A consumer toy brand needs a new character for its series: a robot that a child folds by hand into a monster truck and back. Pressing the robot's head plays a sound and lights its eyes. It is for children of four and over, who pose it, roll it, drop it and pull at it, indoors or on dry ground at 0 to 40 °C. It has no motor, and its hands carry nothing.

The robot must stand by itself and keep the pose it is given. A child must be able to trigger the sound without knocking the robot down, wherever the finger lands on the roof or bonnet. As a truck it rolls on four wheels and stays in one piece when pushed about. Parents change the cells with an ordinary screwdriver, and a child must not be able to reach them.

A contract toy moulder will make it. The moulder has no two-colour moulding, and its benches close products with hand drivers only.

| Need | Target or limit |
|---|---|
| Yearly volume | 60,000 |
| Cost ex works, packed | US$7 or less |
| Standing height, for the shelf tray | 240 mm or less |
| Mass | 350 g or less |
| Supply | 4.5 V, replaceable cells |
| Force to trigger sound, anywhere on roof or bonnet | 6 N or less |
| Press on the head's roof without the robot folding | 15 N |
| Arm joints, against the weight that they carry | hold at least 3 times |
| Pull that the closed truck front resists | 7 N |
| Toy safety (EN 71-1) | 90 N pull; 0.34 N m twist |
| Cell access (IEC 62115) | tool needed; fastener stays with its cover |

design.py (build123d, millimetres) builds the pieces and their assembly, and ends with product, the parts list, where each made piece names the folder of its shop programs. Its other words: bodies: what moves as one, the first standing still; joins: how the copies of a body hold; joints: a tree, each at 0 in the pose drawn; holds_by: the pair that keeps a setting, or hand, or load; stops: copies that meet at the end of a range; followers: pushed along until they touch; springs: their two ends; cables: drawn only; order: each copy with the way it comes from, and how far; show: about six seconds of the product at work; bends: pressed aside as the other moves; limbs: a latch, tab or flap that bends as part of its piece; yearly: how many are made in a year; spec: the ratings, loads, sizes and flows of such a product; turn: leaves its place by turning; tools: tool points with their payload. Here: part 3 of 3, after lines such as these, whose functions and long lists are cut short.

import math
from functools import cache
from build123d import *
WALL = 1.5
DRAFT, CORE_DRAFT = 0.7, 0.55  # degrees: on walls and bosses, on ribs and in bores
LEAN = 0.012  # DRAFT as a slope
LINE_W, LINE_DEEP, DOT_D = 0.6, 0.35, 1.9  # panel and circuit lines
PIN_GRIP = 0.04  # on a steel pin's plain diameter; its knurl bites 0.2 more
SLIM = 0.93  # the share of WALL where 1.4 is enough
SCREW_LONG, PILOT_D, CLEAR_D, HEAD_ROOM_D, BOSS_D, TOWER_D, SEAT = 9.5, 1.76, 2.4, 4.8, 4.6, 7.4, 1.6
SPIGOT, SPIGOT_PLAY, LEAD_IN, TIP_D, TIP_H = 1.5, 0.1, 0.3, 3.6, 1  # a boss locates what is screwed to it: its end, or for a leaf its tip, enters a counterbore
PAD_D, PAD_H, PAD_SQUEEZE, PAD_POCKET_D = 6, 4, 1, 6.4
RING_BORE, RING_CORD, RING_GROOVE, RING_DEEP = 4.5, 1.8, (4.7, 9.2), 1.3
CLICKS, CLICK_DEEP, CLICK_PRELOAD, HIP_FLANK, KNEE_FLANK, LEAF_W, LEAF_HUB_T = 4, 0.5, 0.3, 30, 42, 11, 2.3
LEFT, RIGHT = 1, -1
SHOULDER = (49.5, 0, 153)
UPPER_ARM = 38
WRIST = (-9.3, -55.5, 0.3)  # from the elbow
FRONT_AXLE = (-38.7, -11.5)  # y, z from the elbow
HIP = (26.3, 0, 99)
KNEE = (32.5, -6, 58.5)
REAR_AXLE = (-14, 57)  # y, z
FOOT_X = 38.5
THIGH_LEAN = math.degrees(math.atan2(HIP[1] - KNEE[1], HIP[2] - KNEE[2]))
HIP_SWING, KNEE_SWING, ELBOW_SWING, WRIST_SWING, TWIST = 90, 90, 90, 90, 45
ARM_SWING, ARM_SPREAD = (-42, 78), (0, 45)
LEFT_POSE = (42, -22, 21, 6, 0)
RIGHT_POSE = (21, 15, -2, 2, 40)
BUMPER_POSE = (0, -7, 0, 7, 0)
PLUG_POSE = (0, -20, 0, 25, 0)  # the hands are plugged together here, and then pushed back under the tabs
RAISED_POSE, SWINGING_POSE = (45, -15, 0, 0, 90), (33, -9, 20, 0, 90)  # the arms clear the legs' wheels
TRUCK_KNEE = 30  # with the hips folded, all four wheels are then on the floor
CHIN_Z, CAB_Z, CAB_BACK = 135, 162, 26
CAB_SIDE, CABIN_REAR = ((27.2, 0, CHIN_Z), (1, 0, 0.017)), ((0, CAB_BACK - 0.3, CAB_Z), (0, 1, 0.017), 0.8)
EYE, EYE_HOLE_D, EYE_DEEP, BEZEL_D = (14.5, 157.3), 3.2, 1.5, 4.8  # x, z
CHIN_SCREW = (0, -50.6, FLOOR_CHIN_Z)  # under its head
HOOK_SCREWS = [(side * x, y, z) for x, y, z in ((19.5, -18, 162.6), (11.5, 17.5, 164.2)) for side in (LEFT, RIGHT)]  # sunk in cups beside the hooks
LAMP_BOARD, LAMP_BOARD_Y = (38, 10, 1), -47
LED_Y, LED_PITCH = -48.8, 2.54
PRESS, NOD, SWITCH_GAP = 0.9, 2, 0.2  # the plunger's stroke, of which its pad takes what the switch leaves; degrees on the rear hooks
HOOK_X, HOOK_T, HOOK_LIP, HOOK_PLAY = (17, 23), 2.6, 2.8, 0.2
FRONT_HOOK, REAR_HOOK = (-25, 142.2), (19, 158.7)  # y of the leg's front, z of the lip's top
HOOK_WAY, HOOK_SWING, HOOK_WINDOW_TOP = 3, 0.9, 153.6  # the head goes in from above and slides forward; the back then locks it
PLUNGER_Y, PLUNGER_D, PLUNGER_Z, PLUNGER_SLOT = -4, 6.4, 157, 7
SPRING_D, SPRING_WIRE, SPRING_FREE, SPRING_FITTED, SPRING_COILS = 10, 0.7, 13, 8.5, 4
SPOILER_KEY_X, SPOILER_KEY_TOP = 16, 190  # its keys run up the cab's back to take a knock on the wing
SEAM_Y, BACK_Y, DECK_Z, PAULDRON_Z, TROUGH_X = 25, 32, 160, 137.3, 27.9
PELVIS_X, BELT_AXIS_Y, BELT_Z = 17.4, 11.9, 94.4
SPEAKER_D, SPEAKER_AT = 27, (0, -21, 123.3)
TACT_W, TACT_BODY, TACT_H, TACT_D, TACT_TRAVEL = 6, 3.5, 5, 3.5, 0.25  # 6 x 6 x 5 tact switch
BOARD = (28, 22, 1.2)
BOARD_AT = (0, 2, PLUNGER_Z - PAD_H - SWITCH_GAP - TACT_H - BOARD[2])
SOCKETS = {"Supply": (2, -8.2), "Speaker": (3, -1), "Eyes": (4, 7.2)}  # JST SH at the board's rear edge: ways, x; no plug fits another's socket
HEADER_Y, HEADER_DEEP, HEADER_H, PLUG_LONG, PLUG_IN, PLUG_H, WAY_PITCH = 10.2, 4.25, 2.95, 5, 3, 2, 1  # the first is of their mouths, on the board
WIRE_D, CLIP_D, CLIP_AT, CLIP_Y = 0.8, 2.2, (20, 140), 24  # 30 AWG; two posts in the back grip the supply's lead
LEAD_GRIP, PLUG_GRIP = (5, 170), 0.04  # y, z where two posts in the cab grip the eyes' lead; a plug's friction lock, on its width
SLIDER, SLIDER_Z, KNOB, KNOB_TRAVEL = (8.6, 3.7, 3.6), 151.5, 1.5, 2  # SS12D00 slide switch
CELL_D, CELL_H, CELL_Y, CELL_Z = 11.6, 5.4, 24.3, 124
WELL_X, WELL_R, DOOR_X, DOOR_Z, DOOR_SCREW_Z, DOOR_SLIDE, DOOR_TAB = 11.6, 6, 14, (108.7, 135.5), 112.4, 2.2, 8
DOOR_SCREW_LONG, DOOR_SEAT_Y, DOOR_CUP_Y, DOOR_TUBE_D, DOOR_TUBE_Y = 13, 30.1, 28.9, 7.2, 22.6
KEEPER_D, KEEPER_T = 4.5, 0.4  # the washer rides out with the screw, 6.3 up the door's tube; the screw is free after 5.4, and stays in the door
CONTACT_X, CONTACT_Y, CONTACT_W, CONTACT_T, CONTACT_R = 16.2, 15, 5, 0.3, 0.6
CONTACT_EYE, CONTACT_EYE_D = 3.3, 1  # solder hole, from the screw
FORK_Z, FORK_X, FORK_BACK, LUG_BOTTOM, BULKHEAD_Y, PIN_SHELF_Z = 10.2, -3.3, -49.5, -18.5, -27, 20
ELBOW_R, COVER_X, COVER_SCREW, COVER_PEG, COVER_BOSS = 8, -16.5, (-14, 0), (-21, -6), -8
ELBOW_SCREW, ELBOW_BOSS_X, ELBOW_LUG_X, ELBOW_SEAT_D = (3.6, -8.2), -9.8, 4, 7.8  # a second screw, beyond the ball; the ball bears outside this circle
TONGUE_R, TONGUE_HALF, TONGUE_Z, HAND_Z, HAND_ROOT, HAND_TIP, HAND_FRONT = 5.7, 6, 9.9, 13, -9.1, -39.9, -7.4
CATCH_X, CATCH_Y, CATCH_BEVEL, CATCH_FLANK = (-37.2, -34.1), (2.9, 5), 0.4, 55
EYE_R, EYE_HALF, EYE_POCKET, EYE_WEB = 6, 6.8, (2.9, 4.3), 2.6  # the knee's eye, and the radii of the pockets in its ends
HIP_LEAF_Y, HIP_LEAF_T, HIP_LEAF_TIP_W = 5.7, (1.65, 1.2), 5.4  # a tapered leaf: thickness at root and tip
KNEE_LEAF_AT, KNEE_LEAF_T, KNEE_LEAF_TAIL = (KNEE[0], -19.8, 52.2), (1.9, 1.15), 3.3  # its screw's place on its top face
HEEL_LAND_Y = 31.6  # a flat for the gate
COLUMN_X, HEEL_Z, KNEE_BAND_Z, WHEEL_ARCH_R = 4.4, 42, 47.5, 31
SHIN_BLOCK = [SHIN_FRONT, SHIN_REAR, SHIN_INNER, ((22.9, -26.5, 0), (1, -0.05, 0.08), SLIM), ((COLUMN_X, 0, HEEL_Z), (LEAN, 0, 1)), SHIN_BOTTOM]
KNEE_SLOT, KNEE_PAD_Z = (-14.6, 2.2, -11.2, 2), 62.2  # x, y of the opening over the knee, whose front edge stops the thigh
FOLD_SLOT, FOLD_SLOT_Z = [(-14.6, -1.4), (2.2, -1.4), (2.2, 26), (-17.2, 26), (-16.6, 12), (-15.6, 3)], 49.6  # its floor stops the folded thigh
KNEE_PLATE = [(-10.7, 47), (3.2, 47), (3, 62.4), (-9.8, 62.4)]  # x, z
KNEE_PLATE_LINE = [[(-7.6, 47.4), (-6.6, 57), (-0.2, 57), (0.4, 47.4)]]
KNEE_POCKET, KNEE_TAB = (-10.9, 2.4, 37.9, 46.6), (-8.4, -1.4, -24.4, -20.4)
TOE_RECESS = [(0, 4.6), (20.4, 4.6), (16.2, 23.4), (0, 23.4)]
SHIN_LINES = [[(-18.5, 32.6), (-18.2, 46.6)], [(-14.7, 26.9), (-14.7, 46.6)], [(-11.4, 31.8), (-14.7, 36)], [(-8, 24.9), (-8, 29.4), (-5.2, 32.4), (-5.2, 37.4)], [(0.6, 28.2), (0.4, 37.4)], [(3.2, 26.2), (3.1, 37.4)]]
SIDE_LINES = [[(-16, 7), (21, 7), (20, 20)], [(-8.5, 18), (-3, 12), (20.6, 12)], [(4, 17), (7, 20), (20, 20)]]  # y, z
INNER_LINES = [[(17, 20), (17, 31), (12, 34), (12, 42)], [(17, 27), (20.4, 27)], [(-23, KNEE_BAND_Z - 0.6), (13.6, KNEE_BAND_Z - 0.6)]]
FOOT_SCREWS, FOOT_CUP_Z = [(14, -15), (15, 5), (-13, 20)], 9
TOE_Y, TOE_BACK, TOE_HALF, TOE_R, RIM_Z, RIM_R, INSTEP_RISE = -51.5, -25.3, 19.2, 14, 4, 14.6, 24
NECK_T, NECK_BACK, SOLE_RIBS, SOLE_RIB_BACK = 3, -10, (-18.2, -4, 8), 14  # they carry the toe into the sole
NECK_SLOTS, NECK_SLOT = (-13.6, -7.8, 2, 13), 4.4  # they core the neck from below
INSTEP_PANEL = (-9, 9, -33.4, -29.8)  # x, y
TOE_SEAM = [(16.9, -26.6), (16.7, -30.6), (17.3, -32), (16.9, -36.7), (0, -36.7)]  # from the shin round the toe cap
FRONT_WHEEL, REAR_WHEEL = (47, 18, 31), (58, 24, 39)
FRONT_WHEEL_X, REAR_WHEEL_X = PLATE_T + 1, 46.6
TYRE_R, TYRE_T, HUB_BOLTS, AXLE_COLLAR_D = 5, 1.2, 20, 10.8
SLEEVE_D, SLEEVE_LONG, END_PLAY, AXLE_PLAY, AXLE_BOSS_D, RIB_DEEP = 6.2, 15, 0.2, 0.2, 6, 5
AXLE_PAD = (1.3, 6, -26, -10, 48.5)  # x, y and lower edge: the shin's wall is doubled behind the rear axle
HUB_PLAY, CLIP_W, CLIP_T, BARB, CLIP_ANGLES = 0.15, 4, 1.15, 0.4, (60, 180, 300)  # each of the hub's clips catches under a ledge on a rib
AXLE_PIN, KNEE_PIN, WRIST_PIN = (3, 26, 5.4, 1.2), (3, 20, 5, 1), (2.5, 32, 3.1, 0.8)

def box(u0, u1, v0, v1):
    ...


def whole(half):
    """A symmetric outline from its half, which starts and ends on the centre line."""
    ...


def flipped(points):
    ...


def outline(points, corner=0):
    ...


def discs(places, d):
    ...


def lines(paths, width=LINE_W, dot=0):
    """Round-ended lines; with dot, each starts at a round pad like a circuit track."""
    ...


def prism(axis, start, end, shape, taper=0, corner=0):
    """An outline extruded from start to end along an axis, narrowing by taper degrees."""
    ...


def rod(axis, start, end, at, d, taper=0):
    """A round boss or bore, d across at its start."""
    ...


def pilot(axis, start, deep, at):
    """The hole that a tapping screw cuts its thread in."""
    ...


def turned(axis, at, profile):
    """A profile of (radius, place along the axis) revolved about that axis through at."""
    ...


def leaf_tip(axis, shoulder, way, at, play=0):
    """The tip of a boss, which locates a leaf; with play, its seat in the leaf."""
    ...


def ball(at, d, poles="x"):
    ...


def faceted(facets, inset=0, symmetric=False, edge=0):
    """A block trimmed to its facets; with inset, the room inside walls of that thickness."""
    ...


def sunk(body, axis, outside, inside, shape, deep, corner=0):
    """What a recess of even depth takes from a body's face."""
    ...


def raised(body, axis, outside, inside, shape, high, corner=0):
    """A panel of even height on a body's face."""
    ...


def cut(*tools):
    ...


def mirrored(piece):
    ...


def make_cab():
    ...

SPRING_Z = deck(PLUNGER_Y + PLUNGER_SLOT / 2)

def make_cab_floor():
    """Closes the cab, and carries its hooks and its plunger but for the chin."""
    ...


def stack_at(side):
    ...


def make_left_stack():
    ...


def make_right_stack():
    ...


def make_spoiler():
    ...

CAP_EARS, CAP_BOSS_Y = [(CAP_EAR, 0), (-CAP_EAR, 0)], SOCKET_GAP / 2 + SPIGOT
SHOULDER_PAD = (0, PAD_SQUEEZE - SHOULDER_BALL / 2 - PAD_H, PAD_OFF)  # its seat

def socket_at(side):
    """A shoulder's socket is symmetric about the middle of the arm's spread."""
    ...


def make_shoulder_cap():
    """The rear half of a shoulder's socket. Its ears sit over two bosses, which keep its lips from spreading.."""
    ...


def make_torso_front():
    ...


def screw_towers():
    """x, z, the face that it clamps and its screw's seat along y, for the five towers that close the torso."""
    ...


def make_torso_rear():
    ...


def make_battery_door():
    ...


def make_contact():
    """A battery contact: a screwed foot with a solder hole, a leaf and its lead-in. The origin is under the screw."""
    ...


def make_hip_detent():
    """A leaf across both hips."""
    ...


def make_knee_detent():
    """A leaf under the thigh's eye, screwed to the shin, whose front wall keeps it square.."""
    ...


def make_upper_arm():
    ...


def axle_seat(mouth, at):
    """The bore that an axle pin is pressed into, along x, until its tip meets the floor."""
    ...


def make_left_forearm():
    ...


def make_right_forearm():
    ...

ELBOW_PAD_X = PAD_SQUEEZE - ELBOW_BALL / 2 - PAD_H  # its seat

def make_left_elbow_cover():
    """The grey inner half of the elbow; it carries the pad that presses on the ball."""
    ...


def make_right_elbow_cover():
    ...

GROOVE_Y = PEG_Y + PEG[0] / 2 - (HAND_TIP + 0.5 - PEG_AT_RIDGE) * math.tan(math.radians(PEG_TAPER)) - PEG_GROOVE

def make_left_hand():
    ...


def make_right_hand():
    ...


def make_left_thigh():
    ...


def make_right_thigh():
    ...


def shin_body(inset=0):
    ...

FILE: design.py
def knee_slots():
    return prism("z", KNEE_PAD_Z, 80, box(*KNEE_SLOT), -DRAFT), prism("z", FOLD_SLOT_Z, 80, FOLD_SLOT, -DRAFT)


def toe_gap():
    """Where the foot's rim passes under the shin's front."""
    return prism("y", -32, -22, box(-TOE_HALF - 0.2, TOE_HALF + 0.2, -2, RIM_Z + 0.7))


def knee_bore():
    r, end = (KNEE_PIN[0] - PIN_GRIP) / 2, COLUMN_X - KNEE_PIN[1] - 0.3
    return turned("x", KNEE[1:], [(0, COLUMN_X + 3), (r + 0.4, COLUMN_X + 3), (r + 0.3, COLUMN_X), (r, COLUMN_X - 0.6), (r, end), (0, end)])


@cache
def make_left_shin():
    skin, knee_x = shin_body(), KNEE[0] - FOOT_X
    boss_end, (_, leaf_y, leaf_z) = REAR_WHEEL_X + REAR_WHEEL[1] - WALL - SLEEVE_LONG - END_PLAY - FOOT_X, KNEE_LEAF_AT
    with BuildPart() as inside:
        # Pads each side of the thigh's eye and behind the axle, and bosses for the detent and the foot's screws
        for a, b in ((knee_x + EYE_HALF + 0.2, 6), (-22, knee_x - EYE_HALF - 0.2)):
            add(prism("z", 70, KNEE[2] - 4, box(a - 0.14, b + 0.14, KNEE[1] - 4.2, KNEE[1] + 4.2), DRAFT))
        for at in FOOT_SCREWS:
            add(rod("z", FOOT_CUP_Z, 44, at, BOSS_D, -CORE_DRAFT))
        x, y = FOOT_SCREWS[-1]
        add(prism("z", FOOT_CUP_Z + 1, 44, box(x - 1.4, x + 1.4, y, y + 12), -CORE_DRAFT))
        add(prism("z", AXLE_PAD[4], 76, box(*AXLE_PAD[:4]), -CORE_DRAFT))
        add([rod("z", leaf_z, 76, (knee_x, leaf_y), BOSS_D, -CORE_DRAFT), leaf_tip("z", leaf_z, -1, (knee_x, leaf_y)), prism("z", leaf_z, 76, box(knee_x - 1.4, knee_x + 1.4, leaf_y - 6, leaf_y), -CORE_DRAFT)])
        cut(knee_slots()[0], pilot("z", leaf_z - TIP_H, 15, (knee_x, leaf_y)))
        add(shin_body(WALL / 2), mode=Mode.INTERSECT)
    with BuildPart() as shin:
        add(skin)
        # Front: knee plate, pocket, toe recess and circuit lines
        add(raised(skin, "y", -32, -24.5, KNEE_PLATE, 1.2, corner=0.6))
        add(raised(skin, "z", 80, 66, box(*KNEE_TAB), 1.2, corner=0.8))
        cut(sunk(skin, "y", -32, -22, lines(KNEE_PLATE_LINE), LINE_DEEP - 1.2))
        cut(sunk(skin, "y", -32, -22, box(*KNEE_POCKET), 1), sunk(skin, "y", -32, -22, whole(TOE_RECESS), 1.2))
        cut(sunk(skin, "y", -32, -22, lines(SHIN_LINES, dot=DOT_D), LINE_DEEP))
        cut(sunk(skin, "y", -32, -22, lines([[(-19.4, KNEE_BAND_Z), (-11.6, KNEE_BAND_Z)]]), LINE_DEEP))
        # Sides
        cut(sunk(skin, "x", 30, 15, lines(SIDE_LINES, dot=DOT_D), LINE_DEEP), sunk(skin, "x", -30, -15, lines(SIDE_LINES, dot=DOT_D) + lines(INNER_LINES), LINE_DEEP))
        # Hollow, open below and over the knee
        cut(shin_body(WALL), knee_slots()[0].moved(Pos(0, 0, -2)))
        add(inside.part)
        split(bisect_by=Plane.XY, keep=Keep.TOP)
        split(bisect_by=Plane((0, HEEL_LAND_Y, 0), z_dir=(0, 1, LEAN)), keep=Keep.BOTTOM)
        cut(knee_slots()[1], toe_gap())
        # Axle boss, ribbed to its collar
        add(rod("x", COLUMN_X - 1, boss_end - 0.6, REAR_AXLE, AXLE_COLLAR_D, CORE_DRAFT))
        cut(rod("x", COLUMN_X + 0.4, boss_end, REAR_AXLE, AXLE_COLLAR_D - 2.4, -CORE_DRAFT))
        add(rod("x", boss_end, COLUMN_X - 1, REAR_AXLE, AXLE_BOSS_D - 0.4, -CORE_DRAFT))
        for angle in (0, 90):
            add(prism("x", boss_end - 0.6, COLUMN_X, box(0.8 - AXLE_COLLAR_D / 2, AXLE_COLLAR_D / 2 - 0.8, -0.5, 0.5), -CORE_DRAFT).moved(Pos(0, *REAR_AXLE) * Rot(angle, 0, 0)))
        cut(axle_seat(boss_end, REAR_AXLE), knee_bore(), *(pilot("z", FOOT_CUP_Z, 12, at) for at in FOOT_SCREWS))
    return shin.part


def make_right_shin():
    return mirrored(make_left_shin())


@cache
def toe(inset=0):
    """The toe cap and the instep that rises from it."""
    r, reach, y = TOE_R - inset, TOE_HALF - RIM_R, TOE_Y + RIM_R
    with BuildPart() as instep:
        Box(2 * (reach + r - 0.3), 60, 60, align=(Align.CENTER, Align.MIN, Align.MAX))
        fillet(instep.faces().sort_by(Axis.Z)[-1].edges().sort_by(Axis.Y)[:3] + instep.edges().filter_by(Axis.Z).sort_by(Axis.Y)[:2], r - 0.3)
    with BuildPart() as dome:
        add(instep.part.moved(Pos(0, y + 1.8, 0) * Rot(INSTEP_RISE, 0, 0) * Pos(0, 0.3 - r, r - 0.3)))
        with BuildSketch(Plane.XY.move(Pos(0, y, 0))):
            SlotCenterToCenter(2 * reach, 2 * r)
            split(bisect_by=Plane.XZ.offset(0), keep=Keep.TOP)
        revolve(axis=Axis((0, y, 0), (1, 0, 0)))
        split(bisect_by=Plane.XY.offset(0 if inset else RIM_Z - 0.5), keep=Keep.TOP)
        split(bisect_by=Plane((0, TOE_BACK - inset, 0), z_dir=(0, 1, 0.017)), keep=Keep.BOTTOM)
    return dome.part


@cache
def make_left_foot():
    with BuildPart() as foot:
        # Sole, inside the shin's rim
        add(faceted([*SHIN_BLOCK[:4], ((0, 0, SLIM * WALL), (0, 0, 1), 0), ((0, 0, 0), (0, 0, -1), 0)], WALL + 0.2))
        with BuildSketch() as rim:
            add(outline(box(-TOE_HALF, TOE_HALF, TOE_Y, TOE_BACK)))
            fillet(rim.vertices().sort_by(Axis.Y)[:2], RIM_R)
        add([prism("z", 0, RIM_Z, rim.sketch, 1), prism("z", 0, NECK_T, box(0.1 - TOE_HALF, TOE_HALF - 0.1, TOE_BACK - 1, NECK_BACK), 1), toe()])
        add([prism("z", 1, RIM_Z + 0.4, box(x - 0.6, x + 0.6, TOE_BACK - 1, SOLE_RIB_BACK), DRAFT) for x in SOLE_RIBS])
        cut(sunk(toe(), "z", 30, 5, box(*INSTEP_PANEL), LINE_DEEP, corner=0.8), sunk(toe(), "z", 30, 5, lines([TOE_SEAM, flipped(TOE_SEAM)]), LINE_DEEP), toe(WALL))
        cut(*(prism("z", 0, NECK_T - SLIM * WALL, box(x - NECK_SLOT / 2, x + NECK_SLOT / 2, TOE_BACK + 1.6, NECK_BACK - 1.6), 1, corner=1) for x in NECK_SLOTS))
        # Cups for the screws
        for at in FOOT_SCREWS:
            add(rod("z", FOOT_CUP_Z, WALL / 2, at, TOWER_D, -DRAFT))
            cut(rod("z", FOOT_CUP_Z - SEAT, -1, at, HEAD_ROOM_D, -DRAFT), rod("z", 0, FOOT_CUP_Z, at, CLEAR_D))
    return foot.part


def make_right_foot():
    return mirrored(make_left_foot())

# Wheels, along z from the open rim


def hub_clips(profile, width):
    """A profile of (radius, z) turned through a clip's width, at each clip."""
    clip = turned("z", (0, 0), profile) & prism("z", 2, -9, box(5, 30, -width / 2, width / 2), DRAFT)
    return [clip.moved(Rot(0, 0, angle)) for angle in CLIP_ANGLES]


def drum(size, inset=0):
    """The tyre's shape, with the recess for the hub."""
    d, width, hub_d = size
    rim, recess = -inset, hub_d / 2 + HUB_PLAY + inset
    with BuildPart() as body:
        with BuildSketch(Plane.XZ):
            with BuildLine():
                tread = FilletPolyline((d / 2 - inset, rim), (d / 2 - 0.4 - inset, width - inset), (recess, width - inset), radius=TYRE_R - inset)
                Polyline(tread @ 1, (recess, width - WALL - inset), (0, width - WALL - inset), (0, rim), tread @ 0)
            make_face()
        revolve(axis=Axis.Z)
    return body.part


def wheel(size):
    web, bore, r = size[1] - WALL, (AXLE_PIN[0] + AXLE_PLAY) / 2, size[2] / 2
    with BuildPart() as inside:
        # Ribs, ledges for the hub's clips, and sleeve
        rib = prism("z", web + 1, web - RIB_DEEP, box(SLEEVE_D / 2 - 1, size[0] / 2, -0.55, 0.55), CORE_DRAFT)
        add([rib.moved(Rot(0, 0, angle)) for angle in CLIP_ANGLES])
        add([ledge.moved(Pos(0, 0, web)) for ledge in hub_clips([(r, 0), (r + 1.5, 0), (r + 1.35, -RIB_DEEP), (r, -RIB_DEEP)], CLIP_W + 0.3)])
        add(rod("z", web, web - SLEEVE_LONG, (0, 0), SLEEVE_D, DRAFT))
        add(drum(size, WALL / 2), mode=Mode.INTERSECT)
    with BuildPart() as wheel:
        add(drum(size))
        cut(drum(size, TYRE_T))
        add(inside.part)
        cut(turned("z", (0, 0), [(0, web), (bore + 0.07, web), (bore, web - SLEEVE_LONG / 2), (bore + 0.07, web - SLEEVE_LONG), (0, web - SLEEVE_LONG)]))
        cut(*(slot.moved(Pos(0, 0, web)) for slot in hub_clips(box(r - CLIP_T - 2 * BARB, r + HUB_PLAY, -RIB_DEEP - 1, 0.5), CLIP_W + 0.5)))
    return wheel.part


def hub(size):
    """From the wheel's web: a bevelled rim with a ring of bolt heads, a dish, and a centre cap over the axle's head."""
    r, top = size[2] / 2, 1.5 + size[2] / 18
    catch, tip = -RIB_DEEP - 0.2, r + HUB_PLAY + BARB
    face = [(r, 0), (r - 0.1, top - 1.2), (r - 1.1, top), (0.76 * r, top), (0.68 * r, 2.2), (0.44 * r, 2.2), (0.37 * r, top + 0.2), (0.24 * r, top + 0.2), (0.2 * r, top - 0.2), (0, top - 0.2)]
    back = [(0, 1.8), (0.3 * r, 1.8), (0.37 * r, 0.9), (0.74 * r, 0.9), (0.8 * r, top - 1.4), (r - 1.8, top - 1.4), (r - 1.4, 0)]
    with BuildPart() as cap:
        add(turned("z", (0, 0), face + back))
        with Locations((0, 0, top - 0.1)), PolarLocations(0.38 * r + (r - 1.1) / 2, HUB_BOLTS):
            Cone(0.06 * r, 0.04 * r, 0.45, align=(Align.CENTER, Align.CENTER, Align.MIN))
        add(hub_clips([(r - CLIP_T, 0), (r, 0), (r + 0.05, catch), (tip, catch), (tip, catch - 0.4), (r - 0.1, catch - 2), (r - CLIP_T + 0.1, catch - 2)], CLIP_W))
    return cap.part


@cache
def make_front_wheel():
    return wheel(FRONT_WHEEL)


@cache
def make_rear_wheel():
    return wheel(REAR_WHEEL)


@cache
def make_front_hub():
    return hub(FRONT_WHEEL)


@cache
def make_rear_hub():
    return hub(REAR_WHEEL)


# Headed pins, from under the head. Their knurls are rolled on but not drawn


def pin_profile(size):
    d, length, head_d, head_h = size
    return [(0, -length), (d / 2 - 0.3, -length), (d / 2, 0.6 - length), (d / 2, 0), (head_d / 2, 0), (head_d / 2, head_h - 0.4), (head_d / 2 - 0.4, head_h), (0, head_h)]


@cache
def make_axle_pin():
    return turned("z", (0, 0), pin_profile(AXLE_PIN))


@cache
def make_knee_pin():
    return turned("z", (0, 0), pin_profile(KNEE_PIN))


@cache
def make_wrist_pin():
    return turned("z", (0, 0), pin_profile(WRIST_PIN))


# Boards

LED_HOLES = [(side * EYE[0] + lead * LED_PITCH / 2, 0) for side in (1, -1) for lead in (1, -1)]
PAD_PITCH, LAMP_PADS = 3.6, (0, -2.4)
LEAD_HOLE_D, PAD_HOLE_D = 0.9, 0.6


def pads(middle):
    return [(middle[0] + side * PAD_PITCH / 2, middle[1]) for side in (RIGHT, LEFT)]


@cache
def make_lamp_board():
    with BuildPart() as board:
        add(prism("z", 0, LAMP_BOARD[2], box(-LAMP_BOARD[0] / 2, LAMP_BOARD[0] / 2, -LAMP_BOARD[1] / 2, LAMP_BOARD[1] / 2), corner=1))
        cut(prism("z", -1, 3, discs(LED_HOLES, LEAD_HOLE_D)), prism("z", -1, 3, discs(pads(LAMP_PADS), PAD_HOLE_D)))
    return board.part


@cache
def make_sound_board():
    with BuildPart() as board:
        add(prism("z", 0, BOARD[2], box(-BOARD[0] / 2, BOARD[0] / 2, -BOARD[1] / 2, BOARD[1] / 2), corner=1))
    return board.part




def tapping_screw(length):
    """ST2.2 with a pan head."""
    return turned("z", (0, 0), [(0, -length), (0.2, -length), (1.1, 1.76 - length), (1.1, 0), (2.1, 0), (2.1, 1.06), (1.4, 1.83), (0, 1.83)])


@cache
def make_screw():
    return tapping_screw(SCREW_LONG)


@cache
def make_door_screw():
    return tapping_screw(DOOR_SCREW_LONG)


@cache
def make_keeper():
    """Its 1.7 mm bore, which the screw's thread forces, is drawn at the thread's size."""
    return turned("z", (0, 0), box(1.1, KEEPER_D / 2, 0, KEEPER_T))


@cache
def make_pad():
    """A self-adhesive rubber bumper; its glued face is z = 0."""
    return turned("z", (0, 0), [(0, -PAD_H), (PAD_D / 2 - 0.5, -PAD_H), (PAD_D / 2, 0), (0, 0)])


@cache
def make_friction_ring():
    with BuildPart() as ring:
        Torus((RING_BORE + RING_CORD) / 2, RING_CORD / 2)
    return ring.part


@cache
def make_spring():
    return turned("z", (0, 0), box(SPRING_D / 2 - SPRING_WIRE, SPRING_D / 2, 0, SPRING_FITTED))


@cache
def make_led():
    with BuildPart() as led:
        add([rod("z", 0, 1, (0, 0), 3.8), rod("z", 1, 3.7, (0, 0), 3), ball((0, 0, 3.7), 3, "z")])
        add(prism("z", 0, -4, discs([(LED_PITCH / 2, 0), (-LED_PITCH / 2, 0)], 0.5)))
    return led.part


@cache
def make_speaker():
    """Its film cone faces -z."""
    with BuildPart() as speaker:
        add(turned("z", (0, 0), [(0, 1.2), (6, 1.4), (11.5, 0.6), (12, 0), (SPEAKER_D / 2, 0), (SPEAKER_D / 2, 2), (11, 2.6), (7, 3), (7, 5), (0, 5)]))
        add(prism("z", 2.4, 3.4, box(-4, 4, -10.6, -7.6)))  # terminal strip
    return speaker.part


@cache
def make_cell():
    return turned("z", (0, 0), [(0, 0), (CELL_D / 2, 0), (CELL_D / 2, CELL_H - 0.6), (4.6, CELL_H - 0.4), (4.4, CELL_H), (0, CELL_H)])


@cache
def make_tact_switch():
    with BuildPart() as case:
        add(prism("z", 0, TACT_BODY, box(-TACT_W / 2, TACT_W / 2, -TACT_W / 2, TACT_W / 2)))
        cut(turned("z", (0, 0), [(0, 2 - TACT_TRAVEL), (2.3, 2 - TACT_TRAVEL), (2.3, 2.8), (TACT_D / 2 + 0.05, 2.8), (TACT_D / 2 + 0.05, 4), (0, 4)]))
    return case.part


@cache
def make_tact_button():
    return turned("z", (0, 0), [(0, 2), (2.25, 2), (2.25, 2.8), (TACT_D / 2, 2.8), (TACT_D / 2, TACT_H), (0, TACT_H)])


def plug(name, grip=PLUG_GRIP):
    """From the mouth of its socket, which faces +y; two ribs along its top key it."""
    half, low = ((SOCKETS[name][0] + 1) * WAY_PITCH + grip) / 2, (HEADER_H - PLUG_H) / 2
    with BuildPart() as housing:
        add(prism("y", -PLUG_IN, PLUG_LONG - PLUG_IN, box(-half, half, low, low + PLUG_H)))
        add(prism("y", -PLUG_IN, PLUG_LONG - PLUG_IN, box(-half - 0.2, half + 0.2, low + PLUG_H - 0.6, low + PLUG_H)))
        add(prism("y", 0, PLUG_LONG - PLUG_IN, box(-half - 0.4, half + 0.4, 0.1, HEADER_H - 0.1)))
    return housing.part


def header(name):
    half = (SOCKETS[name][0] + 2) * WAY_PITCH / 2
    with BuildPart() as housing:
        add(prism("y", -HEADER_DEEP, 0, box(-half, half, 0, HEADER_H)))
        cut(plug(name, 0))
    return housing.part


@cache
def make_supply_socket():
    return header("Supply")


@cache
def make_speaker_socket():
    return header("Speaker")


@cache
def make_eyes_socket():
    return header("Eyes")


@cache
def make_supply_plug():
    return plug("Supply")


@cache
def make_speaker_plug():
    return plug("Speaker")


@cache
def make_eyes_plug():
    return plug("Eyes")


@cache
def make_slide_switch():
    """Its face is z = 0, its three terminals point to -z."""
    length, width, deep = SLIDER
    with BuildPart() as case:
        add(prism("z", 0, -deep, box(-length / 2, length / 2, -width / 2, width / 2)))
        add(prism("z", -deep, -deep - 2.4, discs([(x, 0) for x in (-2.5, 0, 2.5)], 0.8)))
        cut(prism("z", -0.4, -2.4, box(-2 - KNOB_TRAVEL / 2, 2 + KNOB_TRAVEL / 2, -1.3, 1.3)), prism("z", 0, -1, box(-3, 3, -KNOB / 2 - 0.05, KNOB / 2 + 0.05)))
    return case.part


@cache
def make_slide_knob():
    with BuildPart() as knob:
        add([prism("z", -0.45, -2.35, box(-2, 2, -1.25, 1.25)), prism("z", -0.5, 3.6, box(-KNOB / 2, KNOB / 2, -KNOB / 2, KNOB / 2))])
    return knob.part


# Places

SIDES = {LEFT: "left", RIGHT: "right"}
POSES = {LEFT: LEFT_POSE, RIGHT: RIGHT_POSE}
TO_BACK, TO_FRONT, DOWN = Rot(-90, 0, 0), Rot(90, 0, 0), Rot(180, 0, 0)  # turn +z to +y, -y and -z


def at(side, x, y, z):
    return Pos(side * x, y, z)


def outward(side):
    return Rot(0, 90 * side, 0)


def upper_arm_at(side, pose=None):
    spread, swing = (pose or POSES[side])[:2]
    return at(side, *SHOULDER) * Rot(0, -side * spread, 0) * Rot(swing, 0, 0)


def forearm_at(side):
    return upper_arm_at(side) * Pos(0, 0, -UPPER_ARM) * Rot(0, 0, side * POSES[side][2]) * Rot(POSES[side][3], 0, 0)


def hand_at(side):
    return forearm_at(side) * at(side, *WRIST) * Rot(0, 0, side * POSES[side][4])


def front_wheel_at(side):
    return forearm_at(side) * at(side, FRONT_WHEEL_X, *FRONT_AXLE) * outward(side)


def rear_wheel_at(side):
    return at(side, REAR_WHEEL_X, *REAR_AXLE) * outward(side)


def web(size, lift=0):
    return Pos(0, 0, size[1] - WALL + lift)


def point(place, *local):
    return [round(v, 3) for v in (place * Pos(*(local or (0, 0, 0)))).position]


def way(place, *local):
    return [round(v, 5) for v in (place * Pos(*local)).position - place.position]


RING_Z = TONGUE_Z - (RING_DEEP - 0.25) / 2  # midway between groove and fork
sunk_pad = Pos(0, 0, PAD_SQUEEZE / 2)  # rubber is drawn unsqueezed, as far into its seat as into what it brakes
board_at = Pos(*BOARD_AT)
speaker_at = Pos(*SPEAKER_AT) * TO_BACK
lamp_board_at = Pos(0, LAMP_BOARD_Y, EYE[1]) * TO_FRONT
tact_at = Pos(0, PLUNGER_Y, BOARD_AT[2] + BOARD[2])
plug_at = {name: board_at * Pos(x, HEADER_Y, BOARD[2]) for name, (_, x) in SOCKETS.items()}
slider_at = Pos(0, BACK_Y - WALL, SLIDER_Z) * TO_BACK
contact_at = {LEFT: Pos(CONTACT_X, CONTACT_Y, CELL_Z), RIGHT: Pos(-CONTACT_X, CONTACT_Y, CELL_Z) * Rot(0, 180, 0)}

if __name__ == "__main__":
    assembly = Compound(children=[
        Location() * make_torso_front(),  # Torso front-1
        Location() * make_torso_rear(),  # Torso rear-1
        Location() * make_battery_door(),  # Battery door-1
        Pos(0, HIP_LEAF_Y, HIP[2]) * make_hip_detent(),  # Hip detent-1
        speaker_at * make_speaker(),  # Speaker-1
        board_at * make_sound_board(),  # Sound board-1
        tact_at * make_tact_switch(),  # Head switch-1
        tact_at * make_tact_button(),  # Head switch button-1
        plug_at["Supply"] * make_supply_socket(),  # Supply socket-1
        plug_at["Speaker"] * make_speaker_socket(),  # Speaker socket-1
        plug_at["Eyes"] * make_eyes_socket(),  # Eyes socket-1
        plug_at["Supply"] * make_supply_plug(),  # Supply plug-1
        plug_at["Speaker"] * make_speaker_plug(),  # Speaker plug-1
        plug_at["Eyes"] * make_eyes_plug(),  # Eyes plug-1
        slider_at * make_slide_switch(),  # Power switch-1
        slider_at * Pos(KNOB_TRAVEL / 2, 0, 0) * make_slide_knob(),  # Power switch knob-1
        *[contact_at[side] * make_contact() for side in SIDES],  # Battery contact
        *[Pos((k - 1.5) * CELL_H, CELL_Y, CELL_Z) * outward(LEFT) * make_cell() for k in range(3)],  # Cell
        *[Pos(x, seat, z) * TO_BACK * make_screw() for x, z, foot, seat in screw_towers()],  # Screw
        *[contact_at[side] * Pos(0, -CONTACT_T, 0) * TO_FRONT * make_screw() for side in SIDES],  # Screw
        Pos(0, DOOR_SEAT_Y, DOOR_SCREW_Z) * TO_BACK * make_door_screw(),  # Door screw-1
        Pos(0, DOOR_TUBE_Y, DOOR_SCREW_Z) * TO_FRONT * make_keeper(),  # Screw keeper-1
        *[socket_at(side) * make_shoulder_cap() for side in SIDES],  # Shoulder cap
        *[socket_at(side) * Pos(x, CAP_BOSS_Y + SEAT, z) * TO_BACK * make_screw() for side in SIDES for x, z in CAP_EARS],  # Screw
        *[socket_at(side) * Pos(*SHOULDER_PAD) * TO_FRONT * sunk_pad * make_pad() for side in SIDES],  # Rubber pad
        *[forearm_at(side) * at(side, ELBOW_PAD_X, 0, 0) * outward(-side) * sunk_pad * make_pad() for side in SIDES],  # Rubber pad
        Pos(0, PLUNGER_Y, PLUNGER_Z) * make_pad(),  # Rubber pad-5
        Location() * make_cab(),  # Cab-1
        Location() * make_cab_floor(),  # Cab floor-1
        Location() * make_spoiler(),  # Spoiler-1
        stack_at(LEFT) * make_left_stack(),  # Left stack-1
        stack_at(RIGHT) * make_right_stack(),  # Right stack-1
        lamp_board_at * make_lamp_board(),  # Lamp board-1
        *[at(side, EYE[0], LED_Y, EYE[1]) * TO_FRONT * make_led() for side in SIDES],  # Eye lamp
        Pos(0, PLUNGER_Y, SPRING_Z) * make_spring(),  # Head spring-1
        *[Pos(*place) * DOWN * make_screw() for place in [CHIN_SCREW, *HOOK_SCREWS]],  # Screw
        *[upper_arm_at(side) * make_upper_arm() for side in SIDES],  # Upper arm
        forearm_at(LEFT) * make_left_forearm(),  # Left forearm-1
        forearm_at(RIGHT) * make_right_forearm(),  # Right forearm-1
        forearm_at(LEFT) * make_left_elbow_cover(),  # Left elbow cover-1
        forearm_at(RIGHT) * make_right_elbow_cover(),  # Right elbow cover-1
        *[forearm_at(side) * at(side, COVER_BOSS - SEAT, *COVER_SCREW) * outward(-side) * make_screw() for side in SIDES],  # Screw
        *[forearm_at(side) * at(side, SEAT, *ELBOW_SCREW) * outward(side) * make_screw() for side in SIDES],  # Screw
        hand_at(LEFT) * make_left_hand(),  # Left hand-1
        hand_at(RIGHT) * make_right_hand(),  # Right hand-1
        *[forearm_at(side) * at(side, *WRIST[:2], PIN_SHELF_Z) * make_wrist_pin() for side in SIDES],  # Wrist pin
        *[hand_at(side) * Pos(0, 0, end * RING_Z) * make_friction_ring() for side in SIDES for end in (1, -1)],  # Friction ring
        *[front_wheel_at(side) * make_front_wheel() for side in SIDES],  # Front wheel
        *[front_wheel_at(side) * web(FRONT_WHEEL) * make_front_hub() for side in SIDES],  # Front hub
        *[front_wheel_at(side) * web(FRONT_WHEEL, END_PLAY) * make_axle_pin() for side in SIDES],  # Axle pin
        at(LEFT, *HIP) * Rot(-THIGH_LEAN, 0, 0) * make_left_thigh(),  # Left thigh-1
        at(RIGHT, *HIP) * Rot(-THIGH_LEAN, 0, 0) * make_right_thigh(),  # Right thigh-1
        at(LEFT, FOOT_X, 0, 0) * make_left_shin(),  # Left shin-1
        at(RIGHT, FOOT_X, 0, 0) * make_right_shin(),  # Right shin-1
        at(LEFT, FOOT_X, 0, 0) * make_left_foot(),  # Left foot-1
        at(RIGHT, FOOT_X, 0, 0) * make_right_foot(),  # Right foot-1
        *[at(side, FOOT_X + x, y, FOOT_CUP_Z - SEAT) * DOWN * make_screw() for side in SIDES for x, y in FOOT_SCREWS],  # Screw
        *[at(side, FOOT_X + COLUMN_X + 0.04, *KNEE[1:]) * outward(side) * make_knee_pin() for side in SIDES],  # Knee pin
        *[at(side, *KNEE_LEAF_AT) * make_knee_detent() for side in SIDES],  # Knee detent
        *[at(side, *KNEE_LEAF_AT) * Pos(0, 0, -LEAF_HUB_T) * DOWN * make_screw() for side in SIDES],  # Screw
        *[rear_wheel_at(side) * make_rear_wheel() for side in SIDES],  # Rear wheel
        *[rear_wheel_at(side) * web(REAR_WHEEL) * make_rear_hub() for side in SIDES],  # Rear hub
        *[rear_wheel_at(side) * web(REAR_WHEEL, END_PLAY) * make_axle_pin() for side in SIDES],  # Axle pin
    ])


# Product

BLUE, GREY, DARK_GREY, BLACK, YELLOW = "#1fc0ea plastic", "#92948f plastic", "#787d80 plastic", "#29272a plastic", "#ffd800 plastic"
ACETAL, NYLON = "acetal (POM)", "PA6"
BEHIND, AHEAD, BELOW, ABOVE = [0, 1, 0], [0, -1, 0], [0, 0, -1], [0, 0, 1]


def made(name, finish, material="ABS", **more):
    return {name: {"folder": name.lower().replace(" ", "_"), "material": material, "finish": finish, **more}}


def handed(name, finish, material="ABS"):
    return made(f"Left {name}", finish, material) | made(f"Right {name}", finish, material)


def put(*copies, way, travel):
    return {"put": list(copies), "from": way, "travel": travel}


def numbered(name, *numbers):
    return [f"{name}-{n}" for n in numbers]


def limb(side):
    """The bodies, joins, joints, stops and assembly of one side's arm and leg."""
    s, n = SIDES[side], 1 if side == LEFT else 2
    forearm, cover, hand, thigh, shin, foot = (f"{s.title()} {name}-1" for name in ("forearm", "elbow cover", "hand", "thigh", "shin", "foot"))
    upper, cap, wrist_pin, knee_pin, knee_leaf = (f"{name}-{n}" for name in ("Upper arm", "Shoulder cap", "Wrist pin", "Knee pin", "Knee detent"))
    shoulder_pad, elbow_pad = numbered("Rubber pad", n, 2 + n)
    rings = numbered("Friction ring", 2 * n - 1, 2 * n)
    front, rear = ([f"{end} wheel-{n}", f"{end} hub-{n}", f"Axle pin-{n + k}"] for end, k in (("Front", 0), ("Rear", 2)))
    (cover_screw, elbow_screw, knee_screw), foot_screws = numbered("Screw", 16 + n, 18 + n, 26 + n), numbered("Screw", *range(18 + 3 * n, 21 + 3 * n))
    arm, (spread, swing, twist, elbow, wrist) = forearm_at(side), POSES[side]
    out, inward, across_body = way(arm, side, 0, 0), way(arm, -side, 0, 0), [side, 0, 0]
    swinging, lifted = ({f"{s} shoulder.lean": side * (pose[0] - spread), f"{s} shoulder.tilt": swing - pose[1], f"{s} elbow.turn": side * (pose[2] - twist), f"{s} wrist": pose[4] - wrist}
                        for pose in (SWINGING_POSE, RAISED_POSE))
    return {
        "bodies": {f"{s} upper arm": [upper], f"{s} forearm": [forearm, cover, elbow_pad, cover_screw, elbow_screw, wrist_pin, front[2]], f"{s} hand": [hand, *rings], f"{s} front wheel": front[:2],
                   f"{s} thigh": [thigh], f"{s} shin": [shin, foot, knee_pin, knee_leaf, knee_screw, rear[2], *foot_screws], f"{s} rear wheel": rear[:2]},
        # The pins hold by their knurls, and the pads by their own adhesive film
        "joins": [[wrist_pin, forearm, "press"], [front[2], forearm, "press"], [knee_pin, shin, "press"], [rear[2], shin, "press"], [front[1], front[0], "snap"], [rear[1], rear[0], "snap"],
                  [shoulder_pad, "Torso front-1", "glue"], [elbow_pad, cover, "glue"]],
        "joints": [
            {"name": f"{s} shoulder", "type": "ball", "on": "torso", "moves": f"{s} upper arm", "at": point(upper_arm_at(side)), "axis": way(upper_arm_at(side), 0, 0, 1),
             "range": {"tilt": sorted(swing - end for end in ARM_SWING), "lean": sorted(side * (end - spread) for end in ARM_SPREAD), "turn": [-TWIST, TWIST]}, "after": swinging, "holds_by": [shoulder_pad, upper]},
            {"name": f"{s} elbow", "type": "ball", "on": f"{s} upper arm", "moves": f"{s} forearm", "at": point(arm), "axis": way(upper_arm_at(side), 0, 0, 1),
             "range": {"tilt": [elbow - ELBOW_SWING, elbow], "lean": [-2, 2], "turn": [-TWIST - side * twist, TWIST - side * twist]}, "after": lifted, "holds_by": [elbow_pad, upper]},
            {"name": f"{s} wrist", "type": "hinge", "on": f"{s} forearm", "moves": f"{s} hand", "at": point(hand_at(side)), "axis": way(arm, 0, 0, side), "range": [-wrist, WRIST_SWING - wrist], "holds_by": [rings[0], forearm]},
            {"name": f"{s} front wheel", "type": "hinge", "on": f"{s} forearm", "moves": f"{s} front wheel", "at": point(front_wheel_at(side) * web(FRONT_WHEEL)), "axis": way(arm, 1, 0, 0)},
            {"name": f"{s} hip", "type": "hinge", "on": "torso", "moves": f"{s} thigh", "at": [side * PELVIS_X, *HIP[1:]], "axis": [1, 0, 0], "range": [0, HIP_SWING], "holds_by": ["Hip detent-1", thigh], "lifted": True},
            {"name": f"{s} knee", "type": "hinge", "on": f"{s} thigh", "moves": f"{s} shin", "at": point(at(side, *KNEE)), "axis": [1, 0, 0], "range": [0, KNEE_SWING], "holds_by": [knee_leaf, thigh], "lifted": True},
            {"name": f"{s} rear wheel", "type": "hinge", "on": f"{s} shin", "moves": f"{s} rear wheel", "at": point(rear_wheel_at(side) * web(REAR_WHEEL)), "axis": [1, 0, 0]},
        ],
        "stops": [{"joint": f"{s} wrist", "at": -wrist, "between": [hand, forearm]}, {"joint": f"{s} wrist", "at": WRIST_SWING - wrist, "between": [hand, forearm]},
                  {"joint": f"{s} hip", "at": 0, "between": [thigh, "Torso front-1"]}, {"joint": f"{s} hip", "at": HIP_SWING, "between": [thigh, "Torso front-1"]},
                  {"joint": f"{s} knee", "at": 0, "between": [shin, thigh]}, {"joint": f"{s} knee", "at": KNEE_SWING, "between": [shin, thigh]}],
        "bends": [["Hip detent-1", thigh], [knee_leaf, thigh], [shoulder_pad, upper], [elbow_pad, upper]],
        "order": [
            {"group": f"{s} hand", "steps": [{"put": [hand]}, *(put(ring, way=way(arm, 0, 0, end), travel=5) for ring, end in zip(rings, (1, -1)))]},
            {"group": f"{s} cover", "steps": [{"put": [cover]}, put(elbow_pad, way=out, travel=12)]},
            {"group": f"{s} arm", "steps": [
                {"put": [forearm]}, put(f"@{s} hand", way=inward, travel=30), put(wrist_pin, way=way(arm, 0, 0, 1), travel=40), put(upper, way=inward, travel=25), put(f"@{s} cover", way=inward, travel=25),
                put(cover_screw, way=inward, travel=20), put(elbow_screw, way=out, travel=16), put(front[0], way=out, travel=25), put(front[2], way=out, travel=35), put(front[1], way=out, travel=10)]},
            {"group": f"{s} leg", "steps": [
                {"put": [shin]}, put(thigh, way=[0, 0.25, 1], travel=25), put(knee_pin, way=across_body, travel=25), put(knee_leaf, way=BELOW, travel=60), put(knee_screw, way=BELOW, travel=65),
                put(rear[0], way=across_body, travel=25), put(rear[2], way=across_body, travel=35), put(rear[1], way=across_body, travel=10), put(foot, way=BELOW, travel=25), put(*foot_screws, way=BELOW, travel=16)]},
        ],
        "fitting": [{"put": [f"@{s} arm"], "path": [[0, 9, 0], [50 * side, 0, -40]]}, put(cap, way=BEHIND, travel=30), put(*numbered("Screw", 6 + 2 * n, 7 + 2 * n), way=BEHIND, travel=35)],
    }


limbs = [limb(side) for side in SIDES]


def of_limbs(key):
    return [item for side in limbs for item in side[key]]


def arms(left, right=None):
    moves = {}
    for side, pose in ((LEFT, left), (RIGHT, right or left)):
        s, drawn = SIDES[side], POSES[side]
        tilt, lean, turn = (upper_arm_at(side).inverse() * upper_arm_at(side, pose)).orientation
        moves |= {f"{s} shoulder.tilt": -tilt, f"{s} shoulder.lean": -lean, f"{s} shoulder.turn": turn,
                  f"{s} elbow.turn": side * (pose[2] - drawn[2]), f"{s} elbow.tilt": drawn[3] - pose[3], f"{s} wrist": pose[4] - drawn[4]}
    return {joint: round(value, 2) for joint, value in moves.items()}


def glide(start, end, seconds, steps=4):
    """Both arms from one pose to another, in step with each other."""
    return [{"move": arms([a + (b - a) * (k + 1) / steps for a, b in zip(start, end)]), "seconds": seconds / steps, "steady": True} for k in range(steps)]


def both_sides(**joints):
    return {f"{s} {joint.replace('_', ' ')}": value for s in SIDES.values() for joint, value in joints.items()}


def wire(colour, *through):
    return {"d": WIRE_D, "finish": f"{colour} plastic", "through": [list(step) for step in through]}


def plug_way(name, side):
    """Where a wire leaves the plug: the outer ways are used."""
    return point(plug_at[name], side * (SOCKETS[name][0] - 1) * WAY_PITCH / 2, PLUG_LONG - PLUG_IN, HEADER_H / 2)


def terminal(k):
    return point(slider_at, 2.5 * k, 0, -SLIDER[2] - 2.4)


def wires(side):
    """One wire of each lead. The supply's has 110 mm free beyond its clip, and is plugged in while the back lies aside.."""
    k, (clip_x, clip_z), eye_x = int(side == LEFT), CLIP_AT, CONTACT_X + CONTACT_EYE
    supply, speaker, eyes = (plug_way(name, side) for name in SOCKETS)
    z = clip_z - side * WIRE_D / 2
    if side == LEFT:
        start = [("torso", [eye_x, CONTACT_Y - CONTACT_T, CELL_Z], AHEAD), ("torso", [eye_x - 2, 11, 128], ABOVE), ("torso", [15, 22, 137], [-0.1, 1, 0.4])]
    else:
        start = [("torso", terminal(-1), AHEAD), ("torso", [0, 21, 146], [0.5, 0, -1]), ("torso", [9, 24, 140.5], [1, 0.3, 0])]
    return [
        wire("black" if side == LEFT else "red", *start, ("torso", [clip_x, CLIP_Y + 3, z], [1, 0, 0]), ("torso", [25 + side * 0.5, 20, z - 2], AHEAD), ("torso", [22 + side * 0.5, -2, z - 4], [-0.3, -1, 0]),
             ("torso", [4, -10 - side * 0.5, z - 3], [-1, 0, 0]), ("torso", [supply[0] - 3, 4, z], BEHIND), ("torso", [supply[0], 18.5, 145], ABOVE), ("torso", supply, AHEAD)),
        wire("white", ("torso", point(speaker_at, side * 2.5, -9, 3.4), BEHIND), ("torso", [speaker[0], -4, 132], BEHIND), ("torso", [speaker[0], 12, 138], [0, 1, 0.6]),
             ("torso", [speaker[0], 18.2, 145.5], ABOVE), ("torso", speaker, AHEAD)),
        wire("blue" if side == LEFT else "orange", ("head", point(lamp_board_at, *pads(LAMP_PADS)[k], 0), BEHIND), ("head", [side * 2, -20, 168], [0, 1, 0.5]), ("head", [side, PLUNGER_Y, 173], BEHIND),
             ("head", [side * WIRE_D / 2, *LEAD_GRIP], [0, 1, -0.7]), ("head", [side * 0.6, 10, CAB_Z + WALL], BELOW), ("torso", [side * 0.6 + 1, 11.5, DECK_Z - 3], [0.3, 0.6, -1]), ("torso", [eyes[0], 19, 152.4], [0, 0.1, -1]), ("torso", eyes, AHEAD)),
    ]


switch_wire = wire("red", ("torso", [-CONTACT_X - CONTACT_EYE, CONTACT_Y - CONTACT_T, CELL_Z], AHEAD), ("torso", [-17, 11, 128], ABOVE), ("torso", [-10, 21, 138], [0.6, 0.3, 1]),
                   ("torso", [-3.5, 20.6, 148], [0.5, 0, 1]), ("torso", terminal(0), BEHIND))
catch_root = ((CATCH_X[0] + CATCH_X[1]) / 2, (CATCH_Y[0] + CATCH_Y[1]) / 2, HAND_Z - WALL - 0.3)
TACT, SLIDE = "tact switch 6 x 6 x 5, 1.6 N, 12 V 50 mA", "slide switch SS12D00, 50 V 0.5 A"

product = {
    "name": "Transforming monster-truck robot",
    "yearly": 60000,
    "pieces": {
        **made("Torso front", BLUE), **made("Torso rear", BLUE), **made("Battery door", BLUE), **made("Hip detent", "white plastic", ACETAL, flexible=True),
        **made("Cab", BLUE), **made("Cab floor", BLUE), **made("Spoiler", BLUE), **handed("stack", GREY),
        **made("Shoulder cap", BLUE), **made("Upper arm", GREY, NYLON), **handed("forearm", BLUE), **handed("elbow cover", GREY), **handed("hand", GREY),
        **handed("thigh", DARK_GREY, NYLON), **made("Knee detent", "white plastic", ACETAL, flexible=True), **handed("shin", BLUE), **handed("foot", BLUE),
        **made("Front wheel", BLACK, "PP"), **made("Rear wheel", BLACK, "PP"), **made("Front hub", YELLOW), **made("Rear hub", YELLOW),
        **made("Axle pin", "nickel", "cold-heading steel C10C"), **made("Knee pin", "nickel", "cold-heading steel C10C"), **made("Wrist pin", "nickel", "cold-heading steel C10C"),
        **made("Head spring", "stainless steel", "stainless steel 304"), **made("Battery contact", "nickel", "phosphor bronze", flexible=True),
        **made("Sound board", "green", "FR4"), **made("Lamp board", "green", "FR4"),
        "Screw": {"bought": "TAPPING 2.2x9.5"},
        "Door screw": {"bought": "TAPPING 2.2x13"},
        "Screw keeper": {"bought": "nylon screw-retaining washer 1.7 x 4.5 x 0.4", "finish": "white plastic", "material": "PA6", "grams": 0.01},
        "Rubber pad": {"bought": "FOOT 6x4", "finish": "black rubber", "material": "rubber"},
        "Friction ring": {"bought": "ORING 4.5x1.8", "finish": "black rubber", "material": "nitrile rubber"},
        "Eye lamp": {"bought": "LED 3", "finish": "clear"},
        "Speaker": {"bought": "film-cone speaker 27 mm, 32 ohm 0.25 W", "finish": "black plastic", "material": "steel", "grams": 4},
        "Cell": {"bought": "alkaline button cell LR44 1.5 V", "finish": "nickel", "material": "steel", "grams": 2},
        "Head switch": {"bought": TACT, "finish": "black plastic", "material": "PA6", "grams": 0.2},
        "Head switch button": {"bought": TACT, "finish": "black plastic", "material": "PA6", "grams": 0.05},
        **{f"{name} socket": {"bought": f"JST SH header SM0{ways}B-SRSS-TB, 1 A", "finish": "white plastic", "material": "PA6", "grams": 0.06} for name, (ways, _) in SOCKETS.items()},
        **{f"{name} plug": {"bought": f"JST SH plug SHR-0{ways}V-S on its lead, 1 A", "finish": "white plastic", "material": "PA6", "grams": 0.04} for name, (ways, _) in SOCKETS.items()},
        "Power switch": {"bought": SLIDE, "finish": "nickel", "material": "steel", "grams": 0.3},
        "Power switch knob": {"bought": SLIDE, "finish": "black plastic", "material": "PA6", "grams": 0.05},
    },
    "bodies": {
        "torso": ["Torso front-1", "Torso rear-1"],
        "head": ["Cab-1", "Cab floor-1", "Spoiler-1", "Left stack-1", "Right stack-1", "Lamp board-1", "Eye lamp-1", "Eye lamp-2", "Rubber pad-5", *numbered("Screw", *range(12, 17))],
        "switch button": ["Head switch button-1"],
        "power knob": ["Power switch knob-1"],
        **limbs[0]["bodies"], **limbs[1]["bodies"],
    },
    "joins": [["Speaker-1", "Torso front-1", "glue"], ["Power switch-1", "Torso rear-1", "glue"], ["Head switch-1", "Sound board-1", "solder"],
              ["Eye lamp-1", "Lamp board-1", "solder"], ["Eye lamp-2", "Lamp board-1", "solder"], ["Rubber pad-5", "Cab floor-1", "glue"],
              *([f"{name} socket-1", "Sound board-1", "solder"] for name in SOCKETS), *([f"{name} plug-1", f"{name} socket-1", "press"] for name in SOCKETS), *of_limbs("joins")],
    "joints": [
        {"name": "head press", "type": "turn-slide", "on": "torso", "moves": "head", "at": [0, REAR_HOOK[0] - HOOK_PLAY, REAR_HOOK[1]], "axis": BELOW, "about": [1, 0, 0], "range": {"slide": [0, PRESS], "turn": [0, NOD]}},
        {"name": "head switch", "type": "slide", "on": "torso", "moves": "switch button", "at": point(tact_at, 0, 0, TACT_BODY), "axis": BELOW, "range": [0, TACT_TRAVEL]},
        {"name": "power", "type": "slide", "on": "torso", "moves": "power knob", "at": point(slider_at), "axis": [-1, 0, 0], "range": [0, KNOB_TRAVEL], "holds_by": ["Power switch knob-1", "Power switch-1"]},
        *of_limbs("joints"),
    ],
    "limbs": [{"name": "bumper catch", "of": "Left hand-1", "box": [[CATCH_X[0] - 0.3, GROOVE_Y - 1, -HAND_Z + 1], [CATCH_X[1] + 0.3, CATCH_Y[1] + 0.3, catch_root[2]]],
               "at": point(hand_at(LEFT), *catch_root), "axis": way(hand_at(LEFT), 1, 0, 0), "range": [0, 2.2]}],

    "stops": [*({"joint": "head press.slide", "at": end, "between": ["Cab floor-1", "Torso front-1"]} for end in (0, PRESS)), *of_limbs("stops")],
    "followers": [{"joint": "head switch", "between": ["Head switch button-1", "Rubber pad-5"], "toward": -1}, {"joint": "bumper catch", "between": ["Left hand-1", "Right hand-1"], "toward": -1}],
    "bends": [["Rubber pad-5", "Head switch button-1"], *of_limbs("bends")],
    "springs": [{"copy": "Head spring-1", "from": ["torso", [0, PLUNGER_Y, SPRING_Z]], "to": ["head", [0, PLUNGER_Y, SPRING_Z + SPRING_FITTED]]}],
    "order": [
        {"group": "lamps", "steps": [{"put": ["Lamp board-1"]}, put("Eye lamp-1", "Eye lamp-2", way=AHEAD, travel=6)]},
        {"group": "head", "steps": [
            {"put": ["Cab-1"]}, {"put": ["@lamps"], "path": [[0, 7, 0], [0, 0, -35]]}, *(put(f"{s.title()} stack-1", way=[side * CAB_SIDE[1][2], 0, -1], travel=45) for side, s in SIDES.items()),
            {"put": ["Spoiler-1"], "path": [[0, 0, CAB_Z - SPOILER_KEY_TOP - 1], [0, 12, 0]]},
            put("Cab floor-1", way=BELOW, travel=35), put(*numbered("Screw", *range(12, 17)), way=BELOW, travel=25), put("Rubber pad-5", way=BELOW, travel=6), put("Head spring-1", way=BELOW, travel=18)]},
        *of_limbs("order"),
        {"group": "board", "steps": [{"put": ["Sound board-1"]}, put("Head switch-1", "Head switch button-1", way=ABOVE, travel=5), put(*(f"{name} socket-1" for name in SOCKETS), way=ABOVE, travel=5)]},
        {"group": "back", "steps": [
            {"put": ["Torso rear-1"]}, put("Battery contact-1", "Battery contact-2", way=AHEAD, travel=45), put(*numbered("Screw", 6, 7), way=AHEAD, travel=40),
            put("Power switch-1", "Power switch knob-1", way=AHEAD, travel=50)]},
        {"put": ["Torso front-1"]},
        put("Speaker-1", "Rubber pad-1", "Rubber pad-2", way=BEHIND, travel=50),
        {"put": ["@head"], "path": [[0, HOOK_WAY, 0], [0, 0, 45]]},
        put("@board", way=BEHIND, travel=40),
        *of_limbs("fitting"),
        put("@left leg", "@right leg", way=BEHIND, travel=80),
        put("Hip detent-1", way=BEHIND, travel=30),
        put(*(f"{name} plug-1" for name in SOCKETS), way=BEHIND, travel=20),
        put("@back", way=BEHIND, travel=60),
        put(*numbered("Screw", 1, 2, 3, 4, 5), way=BEHIND, travel=55),
        *(put(f"Cell-{n}", way=BEHIND, travel=18) for n in (1, 3, 2)),
        put("Screw keeper-1", way=BEHIND, travel=14),
        {"put": ["Battery door-1"], "path": [[0, 0, -DOOR_SLIDE], [0, 14, 0]]},
        put("Door screw-1", way=BEHIND, travel=18),
    ],
    # No motor and no drives: a child sets each axis, and friction or a detent keeps it.
    "tools": [{"on": f"{s.title()} hand-1", "at": point(hand_at(side), side * HAND_TIP, 0, 0), "payload_kg": 0} for side, s in SIDES.items()],  # the hands carry nothing
    # Supply: three LR44 cells, 4.5 V behind 15 ohm, about 44 mA on loud passages; the red (+) wire runs through the power switch, and with the black one to plug J1.
    # Q1 guards against reversed cells, and the cells' own resistance limits a short circuit, so there is no fuse. C2, 220 uF, carries the sound's peaks.
    # Head switch: on the board, to the voice chip's trigger input.
    # Speaker, 32 ohm: in a bridge (Q2 to Q5) that the chip's two pulse-width outputs drive push-pull, 95 mA at most; white wires to plug J2.
    # Eyes: the chip's lamp output, orange (+) and blue wires to plug J3. On loud passages each has 7 mA from new cells, and 4 mA when they are down to 3.9 V.
    # Each lead is soldered to its own sub-assembly on the bench.
    "cables": [*(cable for side in SIDES for cable in wires(side)), switch_wire],
    "show": [
        {"move": {"head press.slide": PRESS}, "seconds": 0.3},
        {"light": True, "seconds": 0.3},
        {"move": {"head press.slide": 0, **arms((40, -20, 0, 6, 60), (30, 15, 0, 2, 80))}, "seconds": 0.5},
        {"move": arms((44, 0, 0, 35, 85), (38, -22, 0, 20, 85)), "seconds": 0.7},
        {"move": arms((10, *PLUG_POSE[1:])), "seconds": 0.8},
        *glide((10, *PLUG_POSE[1:]), PLUG_POSE, 0.4),
        *glide(PLUG_POSE, BUMPER_POSE, 0.4),
        {"move": both_sides(hip=HIP_SWING, knee=TRUCK_KNEE), "seconds": 1.2},
        {"move": {"head press.turn": NOD}, "seconds": 0.2},
        {"move": {"head press.turn": 0}, "seconds": 0.2},
        {"move": both_sides(front_wheel=720, rear_wheel=round(720 * FRONT_WHEEL[0] / REAR_WHEEL[0])), "seconds": 1.2, "steady": True},
    ],
    "spec": {"size": [None, None, 210], "grams": 270, "volts": 4.5,
             "loads": [{"on": "Cab-1", "newtons": 90, "way": ABOVE}, *({"joint": f"left {joint}", "newton_metres": 0.34} for joint in ("hip", "knee", "wrist"))],  # the pull and torque of EN 71-1
             "work": [{"drive": "head press.slide", "by": "finger", "out": "head switch", "travel": TACT_TRAVEL, "newtons": 1.6}]},
}
